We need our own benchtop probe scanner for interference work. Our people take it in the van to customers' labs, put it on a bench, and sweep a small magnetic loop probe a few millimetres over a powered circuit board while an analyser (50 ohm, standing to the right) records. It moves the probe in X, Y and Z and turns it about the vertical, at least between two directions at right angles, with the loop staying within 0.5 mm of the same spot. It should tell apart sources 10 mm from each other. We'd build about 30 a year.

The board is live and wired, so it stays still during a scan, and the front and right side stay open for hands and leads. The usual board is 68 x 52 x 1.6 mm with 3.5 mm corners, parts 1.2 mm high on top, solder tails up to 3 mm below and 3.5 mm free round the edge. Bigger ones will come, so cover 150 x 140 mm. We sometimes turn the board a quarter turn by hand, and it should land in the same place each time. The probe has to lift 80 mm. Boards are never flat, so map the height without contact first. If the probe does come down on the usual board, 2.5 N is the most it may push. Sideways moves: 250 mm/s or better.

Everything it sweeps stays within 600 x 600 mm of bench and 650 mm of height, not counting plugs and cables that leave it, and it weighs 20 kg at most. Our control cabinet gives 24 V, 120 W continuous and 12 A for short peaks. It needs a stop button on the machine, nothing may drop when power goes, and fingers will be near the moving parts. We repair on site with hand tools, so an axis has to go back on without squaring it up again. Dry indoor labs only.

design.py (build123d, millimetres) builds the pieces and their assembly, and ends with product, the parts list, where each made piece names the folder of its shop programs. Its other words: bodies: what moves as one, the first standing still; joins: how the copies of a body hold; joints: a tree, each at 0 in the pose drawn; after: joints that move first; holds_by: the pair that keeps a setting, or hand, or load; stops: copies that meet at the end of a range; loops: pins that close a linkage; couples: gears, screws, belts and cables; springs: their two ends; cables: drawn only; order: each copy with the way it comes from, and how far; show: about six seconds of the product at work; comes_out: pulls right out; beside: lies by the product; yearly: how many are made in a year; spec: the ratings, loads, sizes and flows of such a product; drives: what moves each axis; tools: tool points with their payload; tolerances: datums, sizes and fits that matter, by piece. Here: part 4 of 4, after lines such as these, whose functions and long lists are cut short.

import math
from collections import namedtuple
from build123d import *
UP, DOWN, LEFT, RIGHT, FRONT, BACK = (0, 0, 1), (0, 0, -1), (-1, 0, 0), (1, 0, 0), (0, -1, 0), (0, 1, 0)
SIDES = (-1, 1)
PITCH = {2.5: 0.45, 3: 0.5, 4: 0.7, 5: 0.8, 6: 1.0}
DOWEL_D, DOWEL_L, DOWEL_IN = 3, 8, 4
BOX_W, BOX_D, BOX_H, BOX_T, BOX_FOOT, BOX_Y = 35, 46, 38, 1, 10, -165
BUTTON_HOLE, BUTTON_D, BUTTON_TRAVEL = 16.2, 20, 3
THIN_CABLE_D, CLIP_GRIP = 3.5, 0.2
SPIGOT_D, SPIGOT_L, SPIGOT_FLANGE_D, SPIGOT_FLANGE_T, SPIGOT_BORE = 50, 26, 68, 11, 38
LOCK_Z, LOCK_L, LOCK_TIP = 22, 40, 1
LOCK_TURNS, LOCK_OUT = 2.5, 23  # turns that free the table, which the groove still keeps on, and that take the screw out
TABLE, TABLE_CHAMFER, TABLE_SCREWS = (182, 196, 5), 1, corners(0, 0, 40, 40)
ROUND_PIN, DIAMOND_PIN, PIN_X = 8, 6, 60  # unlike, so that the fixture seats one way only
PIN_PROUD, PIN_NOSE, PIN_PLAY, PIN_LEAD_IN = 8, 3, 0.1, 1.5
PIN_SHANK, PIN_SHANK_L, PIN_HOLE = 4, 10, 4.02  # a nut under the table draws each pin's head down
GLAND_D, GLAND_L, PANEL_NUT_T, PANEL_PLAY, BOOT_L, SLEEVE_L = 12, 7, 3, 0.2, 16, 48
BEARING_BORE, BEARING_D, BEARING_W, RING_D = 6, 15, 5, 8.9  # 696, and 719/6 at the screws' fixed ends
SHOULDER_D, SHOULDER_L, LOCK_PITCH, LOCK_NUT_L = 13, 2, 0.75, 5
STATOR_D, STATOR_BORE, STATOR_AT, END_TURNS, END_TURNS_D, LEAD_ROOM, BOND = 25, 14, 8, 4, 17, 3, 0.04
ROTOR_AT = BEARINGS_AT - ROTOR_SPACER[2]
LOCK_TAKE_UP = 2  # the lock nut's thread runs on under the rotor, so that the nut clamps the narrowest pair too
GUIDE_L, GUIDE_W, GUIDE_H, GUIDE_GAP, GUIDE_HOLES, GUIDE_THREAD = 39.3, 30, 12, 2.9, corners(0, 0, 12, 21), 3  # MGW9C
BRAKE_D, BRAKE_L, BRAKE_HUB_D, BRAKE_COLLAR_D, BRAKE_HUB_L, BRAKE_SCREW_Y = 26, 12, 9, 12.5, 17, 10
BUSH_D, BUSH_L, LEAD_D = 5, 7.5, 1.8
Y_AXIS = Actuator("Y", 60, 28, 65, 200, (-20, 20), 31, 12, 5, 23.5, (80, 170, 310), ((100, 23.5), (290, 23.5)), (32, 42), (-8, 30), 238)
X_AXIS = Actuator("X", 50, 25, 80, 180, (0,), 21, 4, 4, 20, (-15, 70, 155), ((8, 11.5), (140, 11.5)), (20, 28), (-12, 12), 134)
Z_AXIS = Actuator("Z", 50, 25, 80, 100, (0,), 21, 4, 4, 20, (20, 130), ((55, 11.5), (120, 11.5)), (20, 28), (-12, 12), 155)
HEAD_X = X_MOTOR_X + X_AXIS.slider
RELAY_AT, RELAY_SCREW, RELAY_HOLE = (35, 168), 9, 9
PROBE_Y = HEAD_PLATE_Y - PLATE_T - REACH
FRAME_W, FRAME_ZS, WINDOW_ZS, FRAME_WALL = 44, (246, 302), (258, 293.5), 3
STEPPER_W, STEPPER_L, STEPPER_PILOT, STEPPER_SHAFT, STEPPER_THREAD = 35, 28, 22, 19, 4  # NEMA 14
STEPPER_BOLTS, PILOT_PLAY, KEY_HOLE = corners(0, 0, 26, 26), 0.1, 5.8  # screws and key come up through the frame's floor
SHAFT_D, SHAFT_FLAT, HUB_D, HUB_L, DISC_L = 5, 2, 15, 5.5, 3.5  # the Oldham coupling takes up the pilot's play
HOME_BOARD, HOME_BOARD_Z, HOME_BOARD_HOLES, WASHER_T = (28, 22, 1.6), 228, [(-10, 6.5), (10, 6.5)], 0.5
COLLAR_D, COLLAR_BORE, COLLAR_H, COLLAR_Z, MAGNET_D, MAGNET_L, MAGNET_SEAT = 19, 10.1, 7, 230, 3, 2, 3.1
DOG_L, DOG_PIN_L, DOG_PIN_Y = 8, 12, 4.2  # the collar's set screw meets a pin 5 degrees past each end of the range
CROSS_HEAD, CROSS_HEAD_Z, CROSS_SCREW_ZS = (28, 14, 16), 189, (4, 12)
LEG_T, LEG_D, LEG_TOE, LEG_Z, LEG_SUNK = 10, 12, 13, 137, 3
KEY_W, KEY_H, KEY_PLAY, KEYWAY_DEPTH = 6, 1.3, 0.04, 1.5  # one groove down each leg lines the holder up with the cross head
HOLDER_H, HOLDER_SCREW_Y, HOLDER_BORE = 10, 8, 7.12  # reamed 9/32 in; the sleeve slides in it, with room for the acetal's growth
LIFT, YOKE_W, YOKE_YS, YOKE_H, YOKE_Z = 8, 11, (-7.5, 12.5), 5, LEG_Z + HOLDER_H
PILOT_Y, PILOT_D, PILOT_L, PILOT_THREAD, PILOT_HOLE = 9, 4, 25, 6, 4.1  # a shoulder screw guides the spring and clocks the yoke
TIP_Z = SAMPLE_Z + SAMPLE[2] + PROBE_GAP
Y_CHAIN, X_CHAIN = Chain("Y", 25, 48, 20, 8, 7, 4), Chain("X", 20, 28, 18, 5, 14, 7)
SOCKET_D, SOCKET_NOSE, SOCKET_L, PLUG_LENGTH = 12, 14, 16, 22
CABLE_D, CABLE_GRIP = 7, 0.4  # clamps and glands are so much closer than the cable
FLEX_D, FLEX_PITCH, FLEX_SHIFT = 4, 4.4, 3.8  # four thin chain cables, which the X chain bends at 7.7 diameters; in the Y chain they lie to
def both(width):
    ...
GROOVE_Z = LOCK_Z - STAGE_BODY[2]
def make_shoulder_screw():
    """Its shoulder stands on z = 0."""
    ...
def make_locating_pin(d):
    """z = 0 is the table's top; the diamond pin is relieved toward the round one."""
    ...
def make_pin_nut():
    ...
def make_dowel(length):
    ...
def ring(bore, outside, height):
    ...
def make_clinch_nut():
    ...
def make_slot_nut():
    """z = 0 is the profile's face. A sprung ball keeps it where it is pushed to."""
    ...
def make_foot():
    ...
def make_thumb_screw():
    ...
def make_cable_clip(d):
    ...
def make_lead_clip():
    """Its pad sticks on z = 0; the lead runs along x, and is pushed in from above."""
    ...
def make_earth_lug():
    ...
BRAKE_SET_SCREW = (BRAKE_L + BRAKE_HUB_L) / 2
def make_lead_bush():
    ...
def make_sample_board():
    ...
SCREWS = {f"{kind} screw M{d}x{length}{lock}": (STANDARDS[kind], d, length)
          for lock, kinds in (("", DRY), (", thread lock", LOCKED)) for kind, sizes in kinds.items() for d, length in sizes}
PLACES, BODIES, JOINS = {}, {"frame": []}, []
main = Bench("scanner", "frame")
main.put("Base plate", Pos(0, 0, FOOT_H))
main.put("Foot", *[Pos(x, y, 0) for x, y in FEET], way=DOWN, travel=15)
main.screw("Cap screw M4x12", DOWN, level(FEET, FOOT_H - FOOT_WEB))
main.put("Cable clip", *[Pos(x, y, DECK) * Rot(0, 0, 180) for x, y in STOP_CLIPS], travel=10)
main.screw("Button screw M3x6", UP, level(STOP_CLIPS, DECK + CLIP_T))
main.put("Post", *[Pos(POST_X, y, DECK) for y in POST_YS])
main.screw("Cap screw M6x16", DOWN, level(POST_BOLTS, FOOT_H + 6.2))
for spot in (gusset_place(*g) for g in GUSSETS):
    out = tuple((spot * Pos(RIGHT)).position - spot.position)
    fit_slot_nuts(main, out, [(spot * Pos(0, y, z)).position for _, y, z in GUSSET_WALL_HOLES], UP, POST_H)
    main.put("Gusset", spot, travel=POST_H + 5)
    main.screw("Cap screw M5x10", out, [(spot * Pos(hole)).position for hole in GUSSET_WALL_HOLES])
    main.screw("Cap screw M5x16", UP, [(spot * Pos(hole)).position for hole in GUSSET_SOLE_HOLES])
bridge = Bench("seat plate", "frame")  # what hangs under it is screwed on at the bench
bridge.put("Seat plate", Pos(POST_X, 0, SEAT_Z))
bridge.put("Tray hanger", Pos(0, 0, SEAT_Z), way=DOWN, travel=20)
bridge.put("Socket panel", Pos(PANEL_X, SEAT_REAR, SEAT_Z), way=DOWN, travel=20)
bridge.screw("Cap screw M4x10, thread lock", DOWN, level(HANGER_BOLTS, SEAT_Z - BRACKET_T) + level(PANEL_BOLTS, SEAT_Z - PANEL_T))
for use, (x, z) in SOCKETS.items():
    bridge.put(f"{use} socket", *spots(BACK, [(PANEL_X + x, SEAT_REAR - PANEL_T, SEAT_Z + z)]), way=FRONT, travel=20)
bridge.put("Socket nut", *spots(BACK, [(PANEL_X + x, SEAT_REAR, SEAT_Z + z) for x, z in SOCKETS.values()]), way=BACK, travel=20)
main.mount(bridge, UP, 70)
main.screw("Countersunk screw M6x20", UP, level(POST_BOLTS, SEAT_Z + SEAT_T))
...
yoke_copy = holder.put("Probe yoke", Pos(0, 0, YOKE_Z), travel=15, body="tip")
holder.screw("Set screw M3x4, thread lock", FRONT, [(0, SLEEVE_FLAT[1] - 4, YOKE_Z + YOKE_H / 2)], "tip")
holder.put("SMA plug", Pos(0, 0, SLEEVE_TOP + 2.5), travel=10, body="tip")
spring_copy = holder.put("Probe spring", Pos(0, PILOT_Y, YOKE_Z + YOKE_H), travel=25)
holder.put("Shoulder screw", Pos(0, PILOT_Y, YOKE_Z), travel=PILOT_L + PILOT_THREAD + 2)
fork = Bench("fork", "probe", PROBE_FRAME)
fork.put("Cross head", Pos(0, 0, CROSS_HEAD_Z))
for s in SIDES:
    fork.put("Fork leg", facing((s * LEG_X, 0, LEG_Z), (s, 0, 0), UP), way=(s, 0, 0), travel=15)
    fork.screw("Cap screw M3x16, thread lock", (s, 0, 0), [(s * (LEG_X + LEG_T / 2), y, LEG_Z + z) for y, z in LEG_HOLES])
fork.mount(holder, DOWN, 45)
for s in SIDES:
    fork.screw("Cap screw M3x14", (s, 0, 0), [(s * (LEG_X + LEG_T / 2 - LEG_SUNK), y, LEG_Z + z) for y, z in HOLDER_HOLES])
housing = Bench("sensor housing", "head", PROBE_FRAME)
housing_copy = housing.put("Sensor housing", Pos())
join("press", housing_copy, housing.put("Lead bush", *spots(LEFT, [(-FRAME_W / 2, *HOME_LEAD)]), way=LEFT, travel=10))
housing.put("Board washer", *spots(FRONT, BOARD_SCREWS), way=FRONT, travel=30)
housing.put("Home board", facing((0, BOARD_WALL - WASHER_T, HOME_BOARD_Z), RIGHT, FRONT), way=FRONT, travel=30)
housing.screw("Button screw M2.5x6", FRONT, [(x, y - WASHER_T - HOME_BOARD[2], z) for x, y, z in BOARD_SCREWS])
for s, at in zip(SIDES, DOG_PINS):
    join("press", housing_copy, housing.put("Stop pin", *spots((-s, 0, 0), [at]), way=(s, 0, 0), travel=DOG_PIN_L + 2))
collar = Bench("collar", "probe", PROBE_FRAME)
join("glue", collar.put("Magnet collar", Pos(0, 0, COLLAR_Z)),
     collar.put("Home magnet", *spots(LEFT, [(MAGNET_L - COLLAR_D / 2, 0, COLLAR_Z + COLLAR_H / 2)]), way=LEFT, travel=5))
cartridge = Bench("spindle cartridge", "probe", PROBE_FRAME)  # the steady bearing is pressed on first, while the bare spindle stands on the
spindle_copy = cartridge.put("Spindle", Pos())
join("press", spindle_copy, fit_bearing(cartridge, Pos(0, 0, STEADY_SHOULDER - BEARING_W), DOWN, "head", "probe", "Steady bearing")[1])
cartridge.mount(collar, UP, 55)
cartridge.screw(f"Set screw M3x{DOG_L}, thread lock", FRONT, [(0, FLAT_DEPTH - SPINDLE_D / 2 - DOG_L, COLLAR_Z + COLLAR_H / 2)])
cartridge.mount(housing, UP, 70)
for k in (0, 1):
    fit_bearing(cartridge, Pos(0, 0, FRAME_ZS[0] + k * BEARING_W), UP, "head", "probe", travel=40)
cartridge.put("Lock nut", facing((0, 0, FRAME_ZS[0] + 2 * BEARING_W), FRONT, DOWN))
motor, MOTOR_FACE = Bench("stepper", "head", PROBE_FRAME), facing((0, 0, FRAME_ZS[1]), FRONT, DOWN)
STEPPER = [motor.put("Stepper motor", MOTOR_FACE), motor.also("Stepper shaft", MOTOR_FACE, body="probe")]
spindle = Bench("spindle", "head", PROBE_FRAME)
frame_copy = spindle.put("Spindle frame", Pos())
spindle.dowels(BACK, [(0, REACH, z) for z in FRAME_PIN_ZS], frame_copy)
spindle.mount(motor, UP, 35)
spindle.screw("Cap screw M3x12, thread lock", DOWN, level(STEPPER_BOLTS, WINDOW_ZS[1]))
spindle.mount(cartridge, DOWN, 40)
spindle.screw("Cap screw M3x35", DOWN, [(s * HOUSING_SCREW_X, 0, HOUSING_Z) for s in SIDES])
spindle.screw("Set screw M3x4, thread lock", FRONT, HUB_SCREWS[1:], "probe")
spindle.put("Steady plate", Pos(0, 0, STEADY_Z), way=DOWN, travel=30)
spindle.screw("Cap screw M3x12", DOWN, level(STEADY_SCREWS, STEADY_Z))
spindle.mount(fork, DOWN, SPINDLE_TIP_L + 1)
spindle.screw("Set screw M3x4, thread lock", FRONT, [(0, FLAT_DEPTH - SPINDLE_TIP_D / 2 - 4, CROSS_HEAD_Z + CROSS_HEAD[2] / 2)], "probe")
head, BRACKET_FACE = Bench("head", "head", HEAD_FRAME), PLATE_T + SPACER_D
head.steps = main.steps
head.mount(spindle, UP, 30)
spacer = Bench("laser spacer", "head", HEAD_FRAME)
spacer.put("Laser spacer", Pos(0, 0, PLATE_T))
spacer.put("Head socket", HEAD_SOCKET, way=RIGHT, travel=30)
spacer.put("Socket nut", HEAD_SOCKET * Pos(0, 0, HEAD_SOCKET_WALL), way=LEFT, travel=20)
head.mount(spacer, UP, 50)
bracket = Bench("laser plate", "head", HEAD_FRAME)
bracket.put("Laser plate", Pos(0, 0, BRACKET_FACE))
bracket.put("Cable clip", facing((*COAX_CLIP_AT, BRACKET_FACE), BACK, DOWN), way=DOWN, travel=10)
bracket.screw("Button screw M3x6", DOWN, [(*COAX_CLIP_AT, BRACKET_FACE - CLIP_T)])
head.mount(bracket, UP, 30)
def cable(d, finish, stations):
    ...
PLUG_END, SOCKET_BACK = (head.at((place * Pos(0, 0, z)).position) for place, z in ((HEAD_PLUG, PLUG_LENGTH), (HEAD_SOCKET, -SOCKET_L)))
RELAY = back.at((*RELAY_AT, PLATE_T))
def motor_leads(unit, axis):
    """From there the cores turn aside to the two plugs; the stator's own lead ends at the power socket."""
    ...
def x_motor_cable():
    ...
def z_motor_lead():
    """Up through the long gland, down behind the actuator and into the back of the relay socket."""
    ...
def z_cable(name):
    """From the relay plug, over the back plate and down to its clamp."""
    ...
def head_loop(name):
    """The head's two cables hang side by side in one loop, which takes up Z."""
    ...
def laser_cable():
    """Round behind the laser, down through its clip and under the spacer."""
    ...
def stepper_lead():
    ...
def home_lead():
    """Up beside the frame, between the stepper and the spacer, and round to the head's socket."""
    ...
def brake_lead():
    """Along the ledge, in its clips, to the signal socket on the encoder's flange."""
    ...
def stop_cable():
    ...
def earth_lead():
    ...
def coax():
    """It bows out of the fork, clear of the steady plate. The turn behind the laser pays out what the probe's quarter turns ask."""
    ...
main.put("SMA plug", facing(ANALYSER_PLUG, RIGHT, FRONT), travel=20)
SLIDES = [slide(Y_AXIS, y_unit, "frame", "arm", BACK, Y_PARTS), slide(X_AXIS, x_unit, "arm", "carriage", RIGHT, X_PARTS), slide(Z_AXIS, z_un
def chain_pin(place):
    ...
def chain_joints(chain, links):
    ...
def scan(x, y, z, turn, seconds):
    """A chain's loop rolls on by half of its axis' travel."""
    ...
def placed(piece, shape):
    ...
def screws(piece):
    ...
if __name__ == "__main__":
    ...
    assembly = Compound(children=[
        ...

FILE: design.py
        *placed("Lead bush", make_lead_bush()),  # Lead bush
        *placed("Cable clip", make_cable_clip(THIN_CABLE_D)),  # Cable clip
        *placed("Laser cable clip", make_cable_clip(FLEX_D)),  # Laser cable clip
        *placed("Lead clip", make_lead_clip()),  # Lead clip
        *placed("Earth lug", make_earth_lug()),  # Earth lug
        *placed("Foot", make_foot()),  # Foot
        *placed("Thumb screw", make_thumb_screw()),  # Thumb screw
        *placed("Slot nut", make_slot_nut()),  # Slot nut
        *placed("Clinch nut", make_clinch_nut()),  # Clinch nut
        *placed("Dowel", make_dowel(DOWEL_L)),  # Dowel
        *placed("Stop pin", make_dowel(DOG_PIN_L)),  # Stop pin
        *placed("Round pin", make_locating_pin(ROUND_PIN)),  # Round pin
        *placed("Diamond pin", make_locating_pin(DIAMOND_PIN)),  # Diamond pin
        *placed("Pin nut", make_pin_nut()),  # Pin nut
        *placed("Shoulder screw", make_shoulder_screw()),  # Shoulder screw
        *placed("Board washer", ring(2.7, 6, WASHER_T)),  # Board washer
        *placed("Home magnet", ring(0, MAGNET_D, MAGNET_L)),  # Home magnet
        *placed("Board under test", make_sample_board()),  # Board under test
        *screws("Cap screw M2.5x30"),  # Cap screw M2.5x30
        *screws("Cap screw M3x8"),  # Cap screw M3x8
        *screws("Cap screw M3x12"),  # Cap screw M3x12
        *screws("Cap screw M3x14"),  # Cap screw M3x14
        *screws("Cap screw M3x16"),  # Cap screw M3x16
        *screws("Cap screw M3x35"),  # Cap screw M3x35
        *screws("Cap screw M4x12"),  # Cap screw M4x12
        *screws("Cap screw M4x16"),  # Cap screw M4x16
        *screws("Cap screw M4x25"),  # Cap screw M4x25
        *screws("Cap screw M4x40"),  # Cap screw M4x40
        *screws("Cap screw M5x10"),  # Cap screw M5x10
        *screws("Cap screw M5x16"),  # Cap screw M5x16
        *screws("Cap screw M6x16"),  # Cap screw M6x16
        *screws("Button screw M2.5x6"),  # Button screw M2.5x6
        *screws("Button screw M3x6"),  # Button screw M3x6
        *screws("Button screw M5x12"),  # Button screw M5x12
        *screws("Button screw M5x16"),  # Button screw M5x16
        *screws("Countersunk screw M3x6"),  # Countersunk screw M3x6
        *screws("Countersunk screw M3x10"),  # Countersunk screw M3x10
        *screws("Countersunk screw M3x12"),  # Countersunk screw M3x12
        *screws("Countersunk screw M4x12"),  # Countersunk screw M4x12
        *screws("Countersunk screw M5x16"),  # Countersunk screw M5x16
        *screws("Countersunk screw M6x20"),  # Countersunk screw M6x20
        *screws("Cap screw M3x6, thread lock"),  # Cap screw M3x6, thread lock
        *screws("Cap screw M3x8, thread lock"),  # Cap screw M3x8, thread lock
        *screws("Cap screw M3x12, thread lock"),  # Cap screw M3x12, thread lock
        *screws("Cap screw M3x16, thread lock"),  # Cap screw M3x16, thread lock
        *screws("Cap screw M4x10, thread lock"),  # Cap screw M4x10, thread lock
        *screws("Cap screw M5x8, thread lock"),  # Cap screw M5x8, thread lock
        *screws("Button screw M3x8, thread lock"),  # Button screw M3x8, thread lock
        *screws("Button screw M5x6, thread lock"),  # Button screw M5x6, thread lock
        *screws("Countersunk screw M3x8, thread lock"),  # Countersunk screw M3x8, thread lock
        *screws("Set screw M3x4, thread lock"),  # Set screw M3x4, thread lock
        *screws("Set screw M3x8, thread lock"),  # Set screw M3x8, thread lock
    ])


def made(folder, finish="anodised aluminium", material="aluminium 6061-T6", **more):
    return {"folder": folder, "material": material, "finish": finish, **more}


def bought(name, material, finish, grams=None, **more):
    return {"bought": name, "material": material, "finish": finish, **({"grams": grams} if grams else {}), **more}


def thread(male, d, pitch, start, end):
    return {"male": male, "d": d, "pitch": pitch, "from": list(start), "to": list(end)}


PROFILE, SHEET, TRAY_SHEET = "aluminium 6063-T6", "aluminium 5052-H32", "galvanised steel DX51D"
GUIDE, BALL_SCREW = "profile rail guide MGW9, rail and blocks", "ball screw 8 x 6 with flanged nut, ends machined"
SERVO = "frameless servo motor 24 V {} W, {} N m, 3000 rpm, 25 x {}, potted stator and rotor"
ENCODER = "kit encoder 22 mm, multi-turn absolute, battery-less, on a flange with keyed 8 A power and signal plugs"
THRUST_PAIR = "angular contact ball bearing 719/6, 6 x 15 x 5, of a matched pair, back to back, light preload"
SEMI_RIGID, GLAND_NAME = "semi-rigid coax 0.047 in, 50 ohm, copper jacket", "cable gland M12 x 1.5 for 7 mm cable, with {} bend protector"
LASER = "laser triangulation displacement sensor, 200 to 320 mm, 12 V, class 2, with plug"
STEPPER_NAME, BRAKE_NAME = "stepper motor NEMA 14, 0.07 N m, 0.6 A, with keyed plug", "spring-applied holding brake 24 V, 0.12 N m"
COUPLING, STOP_NAME, RELAY_NAME = "Oldham coupling 15 x 14.5, bores 5", "emergency stop button 16 mm, latching, 2 NC, 24 V 3 A", "relay connector 14 pin, 5 A, keyed"
GLAND_THREAD = [thread(True, GLAND_D, 1.5, (0, 0, 0), (0, 0, -GLAND_L))]


def cable_socket(kind):
    return bought(f"circular panel socket M12 x 1, {kind}, moulded on its cable", "brass C360", "nickel", 14, threads=[thread(True, SOCKET_D, 1, (0, 0, 0), (0, 0, SOCKET_NOSE))])


def locating_pin(d, kind):
    return bought(f"locating pin, {kind} head {d} x {PIN_PROUD} with taper nose, ground shank with M{PIN_SHANK} end", "stainless steel 420", "stainless steel",
                  threads=[thread(True, PIN_SHANK, PITCH[PIN_SHANK], (0, 0, 1.5 - TABLE[2]), (0, 0, -PIN_SHANK_L))])


def ball_screw(axis):
    return bought(BALL_SCREW, "hardened shaft steel", "steel", threads=[thread(True, BEARING_BORE, LOCK_PITCH, (0, 0, axis.thread_end), (0, 0, ROTOR_AT - axis.stack + LOCK_TAKE_UP))])


def close_flanks(xs, width):
    """The fork's keys and grooves are held closely, as they put the loop on the spindle's axis."""
    return {"general": "ISO 2768-mK", "features": [{"at": [x, y, HOLDER_H / 2], "place": 0.012} for x in xs for y in both(width)]}


Y_SERVO, XZ_SERVO = SERVO.format(30, 0.095, Y_AXIS.stack + 2 * END_TURNS), SERVO.format(20, 0.064, X_AXIS.stack + 2 * END_TURNS)

product = {
    "name": "Benchtop cartesian probe scanner",
    "yearly": 30,
    "pieces": {
        "Base plate": made("base_plate", "nickel"),
        "Post": made("post", material=PROFILE),
        "Gusset": made("gusset", material=PROFILE),
        "Seat plate": made("seat_plate"),
        "Stop box": made("stop_box", "stainless steel", "stainless steel 304"),
        "Stage foot": made("stage_foot"),
        "Stage body": made("stage_body", "black anodised"),
        "Table spigot": made("table_spigot", "brass", "brass C360"),
        "Table": made("table", "nickel"),
        "Board fixture": made("board_fixture", "black plastic", "acetal (POM)"),
        "Turn button": made("turn_button", "black plastic", "PA12"),
        "Y actuator base": made("y_base"),
        "X actuator base": made("x_base"),
        "Z actuator base": made("z_base"),
        "Y actuator cover": made("y_cover", material=SHEET),
        "X actuator cover": made("x_cover", material=SHEET),
        "Z actuator cover": made("z_cover", material=SHEET),
        "Y motor block": made("y_motor_block"),
        "Motor block": made("motor_block"),
        "Rotor spacer": made("rotor_spacer", "stainless steel", "stainless steel 303"),
        "Bearing retainer": made("bearing_retainer"),
        "Y end block": made("y_end_block"),
        "X end block": made("x_end_block"),
        "Z end block": made("z_end_block"),
        "Y slider": made("y_slider"),
        "Slider": made("slider"),
        "Y motor cap": made("y_motor_cap", "black plastic", "PA12"),
        "Motor cap": made("motor_cap", "black plastic", "PA12"),
        "Brake cover": made("brake_cover", "black plastic", "PA12"),
        "Arm plate": made("arm_plate"),
        "Beam": made("beam", material=PROFILE),
        "Y chain tray": made("y_tray", "zinc steel", TRAY_SHEET),
        "X chain tray": made("x_tray", "zinc steel", TRAY_SHEET),
        "Tray hanger": made("tray_hanger", material=SHEET),
        "Socket panel": made("socket_panel", material=SHEET),
        "Y chain arm": made("y_chain_arm", "black anodised", SHEET),
        "X chain arm": made("x_chain_arm", material=SHEET),
        "Y cable clamp": made("y_cable_clamp", "black anodised"),
        "X cable clamp": made("x_cable_clamp", "black anodised"),
        "Back plate": made("back_plate"),
        "Head plate": made("head_plate"),
        "Laser spacer": made("laser_spacer"),
        "Laser plate": made("laser_plate"),
        "Spindle frame": made("spindle_frame"),
        "Sensor housing": made("sensor_housing"),
        "Home board": made("home_board", "black plastic", "FR4"),
        "Spindle": made("spindle", "stainless steel", "stainless steel 303"),
        "Magnet collar": made("magnet_collar"),
        "Cross head": made("cross_head"),
        "Fork leg": made("fork_leg"),
        "Probe holder": made("probe_holder", "white plastic", "acetal (POM)"),
        "Probe sleeve": made("probe_sleeve", "gold", "brass C360"),
        "Probe yoke": made("probe_yoke", "brass", "brass C360"),
        "Probe spring": made("probe_spring", "stainless steel", "stainless steel 304"),
        "Probe loop": made("probe_loop", "copper", "copper"),
        "Steady plate": made("steady_plate"),
        "Probe dielectric": bought(SEMI_RIGID, "PTFE", "white plastic"),
        "Probe core": bought(SEMI_RIGID, "copper", "silver"),
        "Probe coat": bought("epoxy dip coat", "resin", "clear"),
        "Y guide rail": bought(GUIDE, "hardened shaft steel", "steel"),
        "X guide rail": bought(GUIDE, "hardened shaft steel", "steel"),
        "Z guide rail": bought(GUIDE, "hardened shaft steel", "steel"),
        "Guide block": bought(GUIDE, "hardened shaft steel", "steel", 40, threads=[thread(False, 3, PITCH[3], (x, y, GUIDE_H), (x, y, GUIDE_H - GUIDE_THREAD)) for x, y in GUIDE_HOLES]),
        "Y ball screw": ball_screw(Y_AXIS),
        "X ball screw": ball_screw(X_AXIS),
        "Z ball screw": ball_screw(Z_AXIS),
        "Ball nut": bought(BALL_SCREW, "hardened shaft steel", "steel", 28),
        "Bearing outer ring": {"bought": "BEARING 696"},
        "Bearing inner ring": {"bought": "BEARING 696"},
        "Thrust bearing outer ring": bought(THRUST_PAIR, "bearing steel 100Cr6", "steel", 2.6),
        "Thrust bearing inner ring": bought(THRUST_PAIR, "bearing steel 100Cr6", "steel", 1.3),
        "Bearing shim": bought("shim ring 12 x 15 x 0.2, of a set from 0.2 to 0.7 in steps of 0.05", "stainless spring steel 301", "stainless steel"),
        "Steady bearing outer ring": {"bought": "BEARING 688"},
        "Steady bearing inner ring": {"bought": "BEARING 688"},
        "Lock nut": bought("bearing lock nut M6 x 0.75, self-locking", "steel C45", "zinc steel", threads=[thread(False, BEARING_BORE, LOCK_PITCH, (0, 0, 0), (0, 0, -5))]),
        "Coupling hub": bought(COUPLING, "aluminium 7075-T6", "aluminium", threads=[thread(False, 3, PITCH[3], (HUB_D / 2, 0, HUB_L / 2), (SHAFT_D / 2, 0, HUB_L / 2))]),
        "Coupling disc": bought(COUPLING, "acetal (POM)", "black plastic"),
        "Y servo stator": bought(Y_SERVO, "electrical steel M270-35A", "blackened steel", 80),
        "Y servo rotor": bought(Y_SERVO, "steel C45", "steel", 27),
        "Servo stator": bought(XZ_SERVO, "electrical steel M270-35A", "blackened steel", 58),
        "Servo rotor": bought(XZ_SERVO, "steel C45", "steel", 18),
        "Encoder": bought(ENCODER, "PBT-GF30", "black plastic", 14),
        "Encoder magnet": bought(ENCODER, "stainless steel 303", "steel"),
        "Servo plug": bought(ENCODER, "PA6", "black plastic"),
        "Stepper motor": bought(STEPPER_NAME, "mild steel S235", "#1d2433 paint", 125, threads=[thread(False, 3, PITCH[3], (x, y, 0), (x, y, -STEPPER_THREAD)) for x, y in STEPPER_BOLTS]),
        "Stepper plug": bought(STEPPER_NAME, "PA6", "white plastic"),
        "Stepper shaft": bought(STEPPER_NAME, "steel C45", "steel"),
        "Brake": bought(BRAKE_NAME, "mild steel S235", "blackened steel", 38),
        "Brake hub": bought(BRAKE_NAME, "steel C45", "steel", 8, threads=[thread(False, 3, PITCH[3], (BRAKE_COLLAR_D / 2, 0, BRAKE_SET_SCREW), (SHAFT_D / 2, 0, BRAKE_SET_SCREW))]),
        "Buffer": bought("urethane push-in buffer, head 7.5 x 5, stem 5 x 3.5, 90 Shore A", "TPU", "#b5651d rubber"),
        "Ring buffer": bought("urethane buffer ring 16 x 9.6, with neck", "TPU", "#b5651d rubber"),
        "Y chain link": bought("cable chain 48 x 20, pitch 25, R63", "PA6-GF30", "black plastic"),
        "Y chain end": bought("cable chain 48 x 20, pitch 25, R63", "PA6-GF30", "black plastic"),
        "X chain link": bought("cable chain 28 x 18, pitch 20, R31", "PA6-GF30", "black plastic"),
        "X chain end": bought("cable chain 28 x 18, pitch 20, R31", "PA6-GF30", "black plastic"),
        "Laser head": bought(LASER, "aluminium A380", "#4c4c50 paint", 300),
        "Laser plug": bought(LASER, "PA6", "black plastic"),
        "Emergency stop switch": bought(STOP_NAME, "PA6", "black plastic", 14, threads=[thread(True, 16, 1, (0, 0, 0), (0, 0, -9))]),
        "Emergency stop button": bought(STOP_NAME, "PA6", "#e5382f plastic", 5),
        "Stop switch nut": bought("panel nut M16 x 1", "brass C360", "nickel", threads=[thread(False, 16, 1, (0, 0, 0), (0, 0, 3))]),
        "Y socket": bought("circular panel socket M12 x 1, Y-coded, 4 x 6 A and 4 x 0.5 A, with leads", "brass C360", "nickel", 14, threads=[thread(True, SOCKET_D, 1, (0, 0, 0), (0, 0, -GLAND_L))]),
        "X socket": cable_socket("Y-coded, 4 x 6 A and 4 x 0.5 A"),
        "Z power socket": cable_socket("T-coded, 4 x 12 A"),
        "Z signal socket": cable_socket("X-coded, 8 x 0.5 A"),
        "Head socket": cable_socket("A-coded, 8 x 2 A"),
        "Laser socket": cable_socket("A-coded, 12 x 1.5 A"),
        "Stop socket": cable_socket("B-coded, 5 x 4 A"),
        "Socket nut": bought("panel nut M12 x 1", "brass C360", "nickel", threads=[thread(False, SOCKET_D, 1, (0, 0, 0), (0, 0, 3))]),
        "Head plug": bought("circular plug M12 x 1, A-coded, 8 x 2 A, moulded on its cable", "zinc", "nickel", 18, threads=[thread(False, SOCKET_D, 1, (0, 0, 0), (0, 0, 8))]),
        "Relay socket": bought(RELAY_NAME, "PA6", "#e4e0cf plastic", 7, threads=[thread(False, 3, PITCH[3], (0, s * RELAY_SCREW, 0), (0, s * RELAY_SCREW, 7)) for s in SIDES]),
        "Relay plug": bought(RELAY_NAME, "PA6", "#2f6fc4 plastic", 4),
        "Relay cap": bought("push-in dust cap for the relay connector", "TPE", "#2f6fc4 rubber"),
        "SMA jack": bought("SMA jack for semi-rigid coax, 50 ohm", "brass C360", "gold", threads=[thread(True, 6.35, 0.706, (0, 0, 7), (0, 0, 1))]),
        "SMA plug": bought("SMA plug, 50 ohm", "brass C360", "gold", threads=[thread(False, 6.35, 0.706, (0, 0, 0), (0, 0, 4.5))]),
        "Cable gland": bought(GLAND_NAME.format("short"), "PA6", "black plastic", threads=GLAND_THREAD),
        "Long cable gland": bought(GLAND_NAME.format("long"), "PA6", "black plastic", threads=GLAND_THREAD),
        "Gland nut": bought("gland lock nut M12 x 1.5", "brass C360", "nickel", threads=[thread(False, GLAND_D, 1.5, (0, 0, 0), (0, 0, PANEL_NUT_T))]),
        "Grommet": bought("grommet 8 x 3.3", "rubber CR", "black rubber"),
        "Lead bush": bought("split cable bush for a 5 mm hole and a 1.8 mm lead", "TPE", "black rubber"),
        "Cable clip": bought("P-clip for 3.5 mm cable", "PA6", "black plastic"),
        "Laser cable clip": bought("P-clip for 4 mm cable", "PA6", "black plastic"),
        "Lead clip": bought("self-adhesive wire clip for a 1.8 mm lead", "PA6", "black plastic"),
        "Earth lug": bought("ring terminal M3, crimped", "copper", "tin"),
        "Foot": bought("rubber foot 24 x 10 with steel washer", "rubber NBR", "black rubber"),
        "Thumb screw": bought(f"knurled thumb screw M5 x {LOCK_L}, cone point", "stainless steel 303", "stainless steel", threads=[thread(True, 5, PITCH[5], (0, 0, 0), (0, 0, 2 - LOCK_L))]),
        "Slot nut": bought("slot nut M5 with spring ball, slot 6", "mild steel S235", "zinc steel", threads=[thread(False, 5, PITCH[5], (0, 0, -0.8), (0, 0, -5.2))]),
        "Clinch nut": {"bought": "CLINCH M3"},
        "Dowel": {"bought": f"ISO2338 {DOWEL_D}x{DOWEL_L}"},
        "Stop pin": {"bought": f"ISO2338 {DOWEL_D}x{DOG_PIN_L}"},
        "Round pin": locating_pin(ROUND_PIN, "round"),
        "Diamond pin": locating_pin(DIAMOND_PIN, "diamond"),
        "Pin nut": {"bought": f"ISO4032 M{PIN_SHANK}", "finish": "stainless steel"},
        "Shoulder screw": bought("socket shoulder screw 4 x 25, M3", "stainless steel 303", "stainless steel", threads=[thread(True, 3, PITCH[3], (0, 0, 0), (0, 0, -PILOT_THREAD))]),
        "Board washer": {"bought": "NYLON M2.5"},
        "Home magnet": {"bought": f"MAGNET {MAGNET_D}x{MAGNET_L}"},
        "Board under test": bought("circuit board under test", "FR4", "#1f8a4c plastic", 14, prop=True),
        **{name: {"bought": f"{standard} M{d}x{length}", "finish": "stainless steel"} for name, (standard, d, length) in SCREWS.items()},
    },
    "bodies": BODIES,
    "joins": JOINS,

    "joints": [
        *(joint for joints, _, _ in SLIDES for joint in joints),
        {"name": "probe", "type": "hinge", "on": "head", "moves": "probe", "at": [HEAD_X, PROBE_Y, FRAME_ZS[0] + BEARING_W], "axis": UP, "range": [-90, 90]},
        {"name": "probe lift", "type": "slide", "on": "probe", "moves": "tip", "at": probe.at((0, 0, LEG_Z + HOLDER_H / 2)), "axis": UP, "range": [0, LIFT]},
        {"name": "table lock", "type": "screw", "on": "frame", "moves": "table lock", "at": LOCK_AT, "axis": FRONT, "pitch": PITCH[5], "range": [0, 360 * LOCK_OUT], "comes_out": True},
        {"name": "table", "type": "hinge", "on": "frame", "moves": "table", "at": table.at((0, 0, GROOVE_Z - SPIGOT_FLANGE_T)), "axis": UP,
         "after": {"table lock": 360 * LOCK_TURNS}, "holds_by": TABLE_LOCK},
        {"name": "stop button", "type": "slide", "on": "frame", "moves": "stop button", "at": stop.at((0, 0, BOX_H)), "axis": DOWN, "range": [0, BUTTON_TRAVEL], "holds_by": STOP_BUTTON},
        *chain_joints(Y_CHAIN, Y_LINKS), *chain_joints(X_CHAIN, X_LINKS),
    ],
    "stops": [{"joint": "probe lift", "at": 0, "between": [yoke_copy, holder_copy]}, {"joint": "probe lift", "at": LIFT, "between": [sleeve_copy, holder_copy]}],
    "springs": [{"copy": spring_copy, "from": ["tip", probe.at((0, PILOT_Y, YOKE_Z + YOKE_H))], "to": ["probe", probe.at((0, PILOT_Y, YOKE_Z + PILOT_L))]}],
    "loops": [{"between": [links[-2][0], links[-1][0]], **chain_pin(links[-1][1])} for links in (Y_LINKS, X_LINKS)],
    "couples": [couple for _, couple, _ in SLIDES],
    # At Z's buffer the probe has given way by 4.2 of its 8 on the board's tallest part; it never reaches the table or its pins
    "drives": [*(drive for _, _, drive in SLIDES), {"joint": "probe", "by": STEPPER, "rated": 0.05, "peak": 0.07, "speed": 90, "brake": False}],
    "tools": [{"on": "Probe loop-1", "at": [HEAD_X, PROBE_Y, TIP_Z], "payload_kg": 0.2}],
    # Supply, from the controller's cabinet (left out, with its mains and fuses) through seven M12 sockets, one in Y's cap and six in the panel:
    #   24 V for the drives and the brake, cut by the safety relay, with the three servos held to 3 A together;
    #   5 V 1 A for encoders and home board and 12 V 0.5 A for the laser, from two converters that come with the machine and go in the cabinet.
    # Y servo (2 A, its drive's limit) and encoder: servo drive 1, Y socket.
    # X servo (1.4 A, its drive's limit) and encoder: servo drive 2, X socket, X motor cable through the Y chain.
    # Z servo (1.4 A, its drive's limit): servo drive 3, Z power socket and cable (4 x 0.25 mm2) through both chains, relay connector, Z motor lead.
    # Z encoder and brake (0.2 A): drive 3, Z signal socket and cable (three pairs), the same way; then the brake lead along the channel.
    #   Each servo's cores end in two plugs on its encoder's flange: three phases and earth; 5 V, 0 V and a data pair.
    #   The encoders count turns without power, so X, Y and Z need no home switch.
    # Stepper (0.6 A, 4 cores) and home board (3): stepper drive and home input, head socket and cable through both chains, head plug,
    #   and two leads moulded into the socket on the head. The probe homes clockwise, to the Hall switch at -90 degrees.
    # Laser head: laser controller, laser socket and a screened cable of its own through both chains.
    # All cables in the chains are screened and rated for 7.5 diameters' radius in constant flexing.
    # Stop button, two break contacts: safety relay, stop socket, stop cable. It cuts all drives and drops the brake.
    # Earth: the servos' earth cores bond frame, arm and carriage, the head cable's eighth core the head; a lead bonds the stage to the base plate.
    # Probe: 50 ohm coax to the analyser, apart from the motors' cables; out by the loop's core, back by its jacket and the sleeve.
    "cables": [
        cable(CABLE_D, "black rubber", x_motor_cable()),
        cable(CABLE_D, "black rubber", z_motor_lead()),
        cable(FLEX_D, "black rubber", z_cable("Z power")),
        cable(FLEX_D, "black rubber", z_cable("Z signal")),
        cable(FLEX_D, "black rubber", [["head", PLUG_END, LEFT], *head_loop("Head")]),
        cable(FLEX_D, "black rubber", laser_cable()),
        cable(2.5, "black rubber", stepper_lead()),
        cable(LEAD_D, "black rubber", home_lead()),
        cable(LEAD_D, "black rubber", brake_lead()),
        *(cable(LEAD_D, "black rubber", lead) for unit, axis in ((y_unit, Y_AXIS), (x_unit, X_AXIS), (z_unit, Z_AXIS)) for lead in motor_leads(unit, axis)),
        cable(THIN_CABLE_D, "black rubber", stop_cable()),
        cable(2, "black rubber", earth_lead()),
        cable(THIN_CABLE_D, "#2a5caa plastic", coax()),
    ],
    "order": main.steps,
    "show": [scan(-40, 0, 20, 0, 0.6), scan(-40, 0, 0, 0, 0.4), scan(0, 0, 0, 0, 0.4), scan(40, 0, 0, 0, 0.4), scan(80, 0, 0, 0, 0.4),
             scan(80, 20, 0, 90, 1), scan(40, 20, 0, 90, 0.4), scan(0, 20, 0, 90, 0.4), scan(-40, 20, 0, 90, 0.4),
             scan(-40, 50, 30, 45, 0.6), scan(0, 100, 60, 0, 0.6), scan(0, 50, 30, 0, 0.6), scan(0, 0, 0, 0, 0.6)],
    "beside": ["SMA plug-2"],
    "tolerances": {"Fork leg": close_flanks([(KEYWAY_DEPTH - LEG_T) / 2], KEY_W),
                   **{piece: close_flanks(both(CROSS_HEAD[0] + KEY_H), KEY_W - KEY_PLAY) for piece in ("Cross head", "Probe holder")}},
    "spec": {"grams": 16000, "volts": 24, "watts": 120},
}
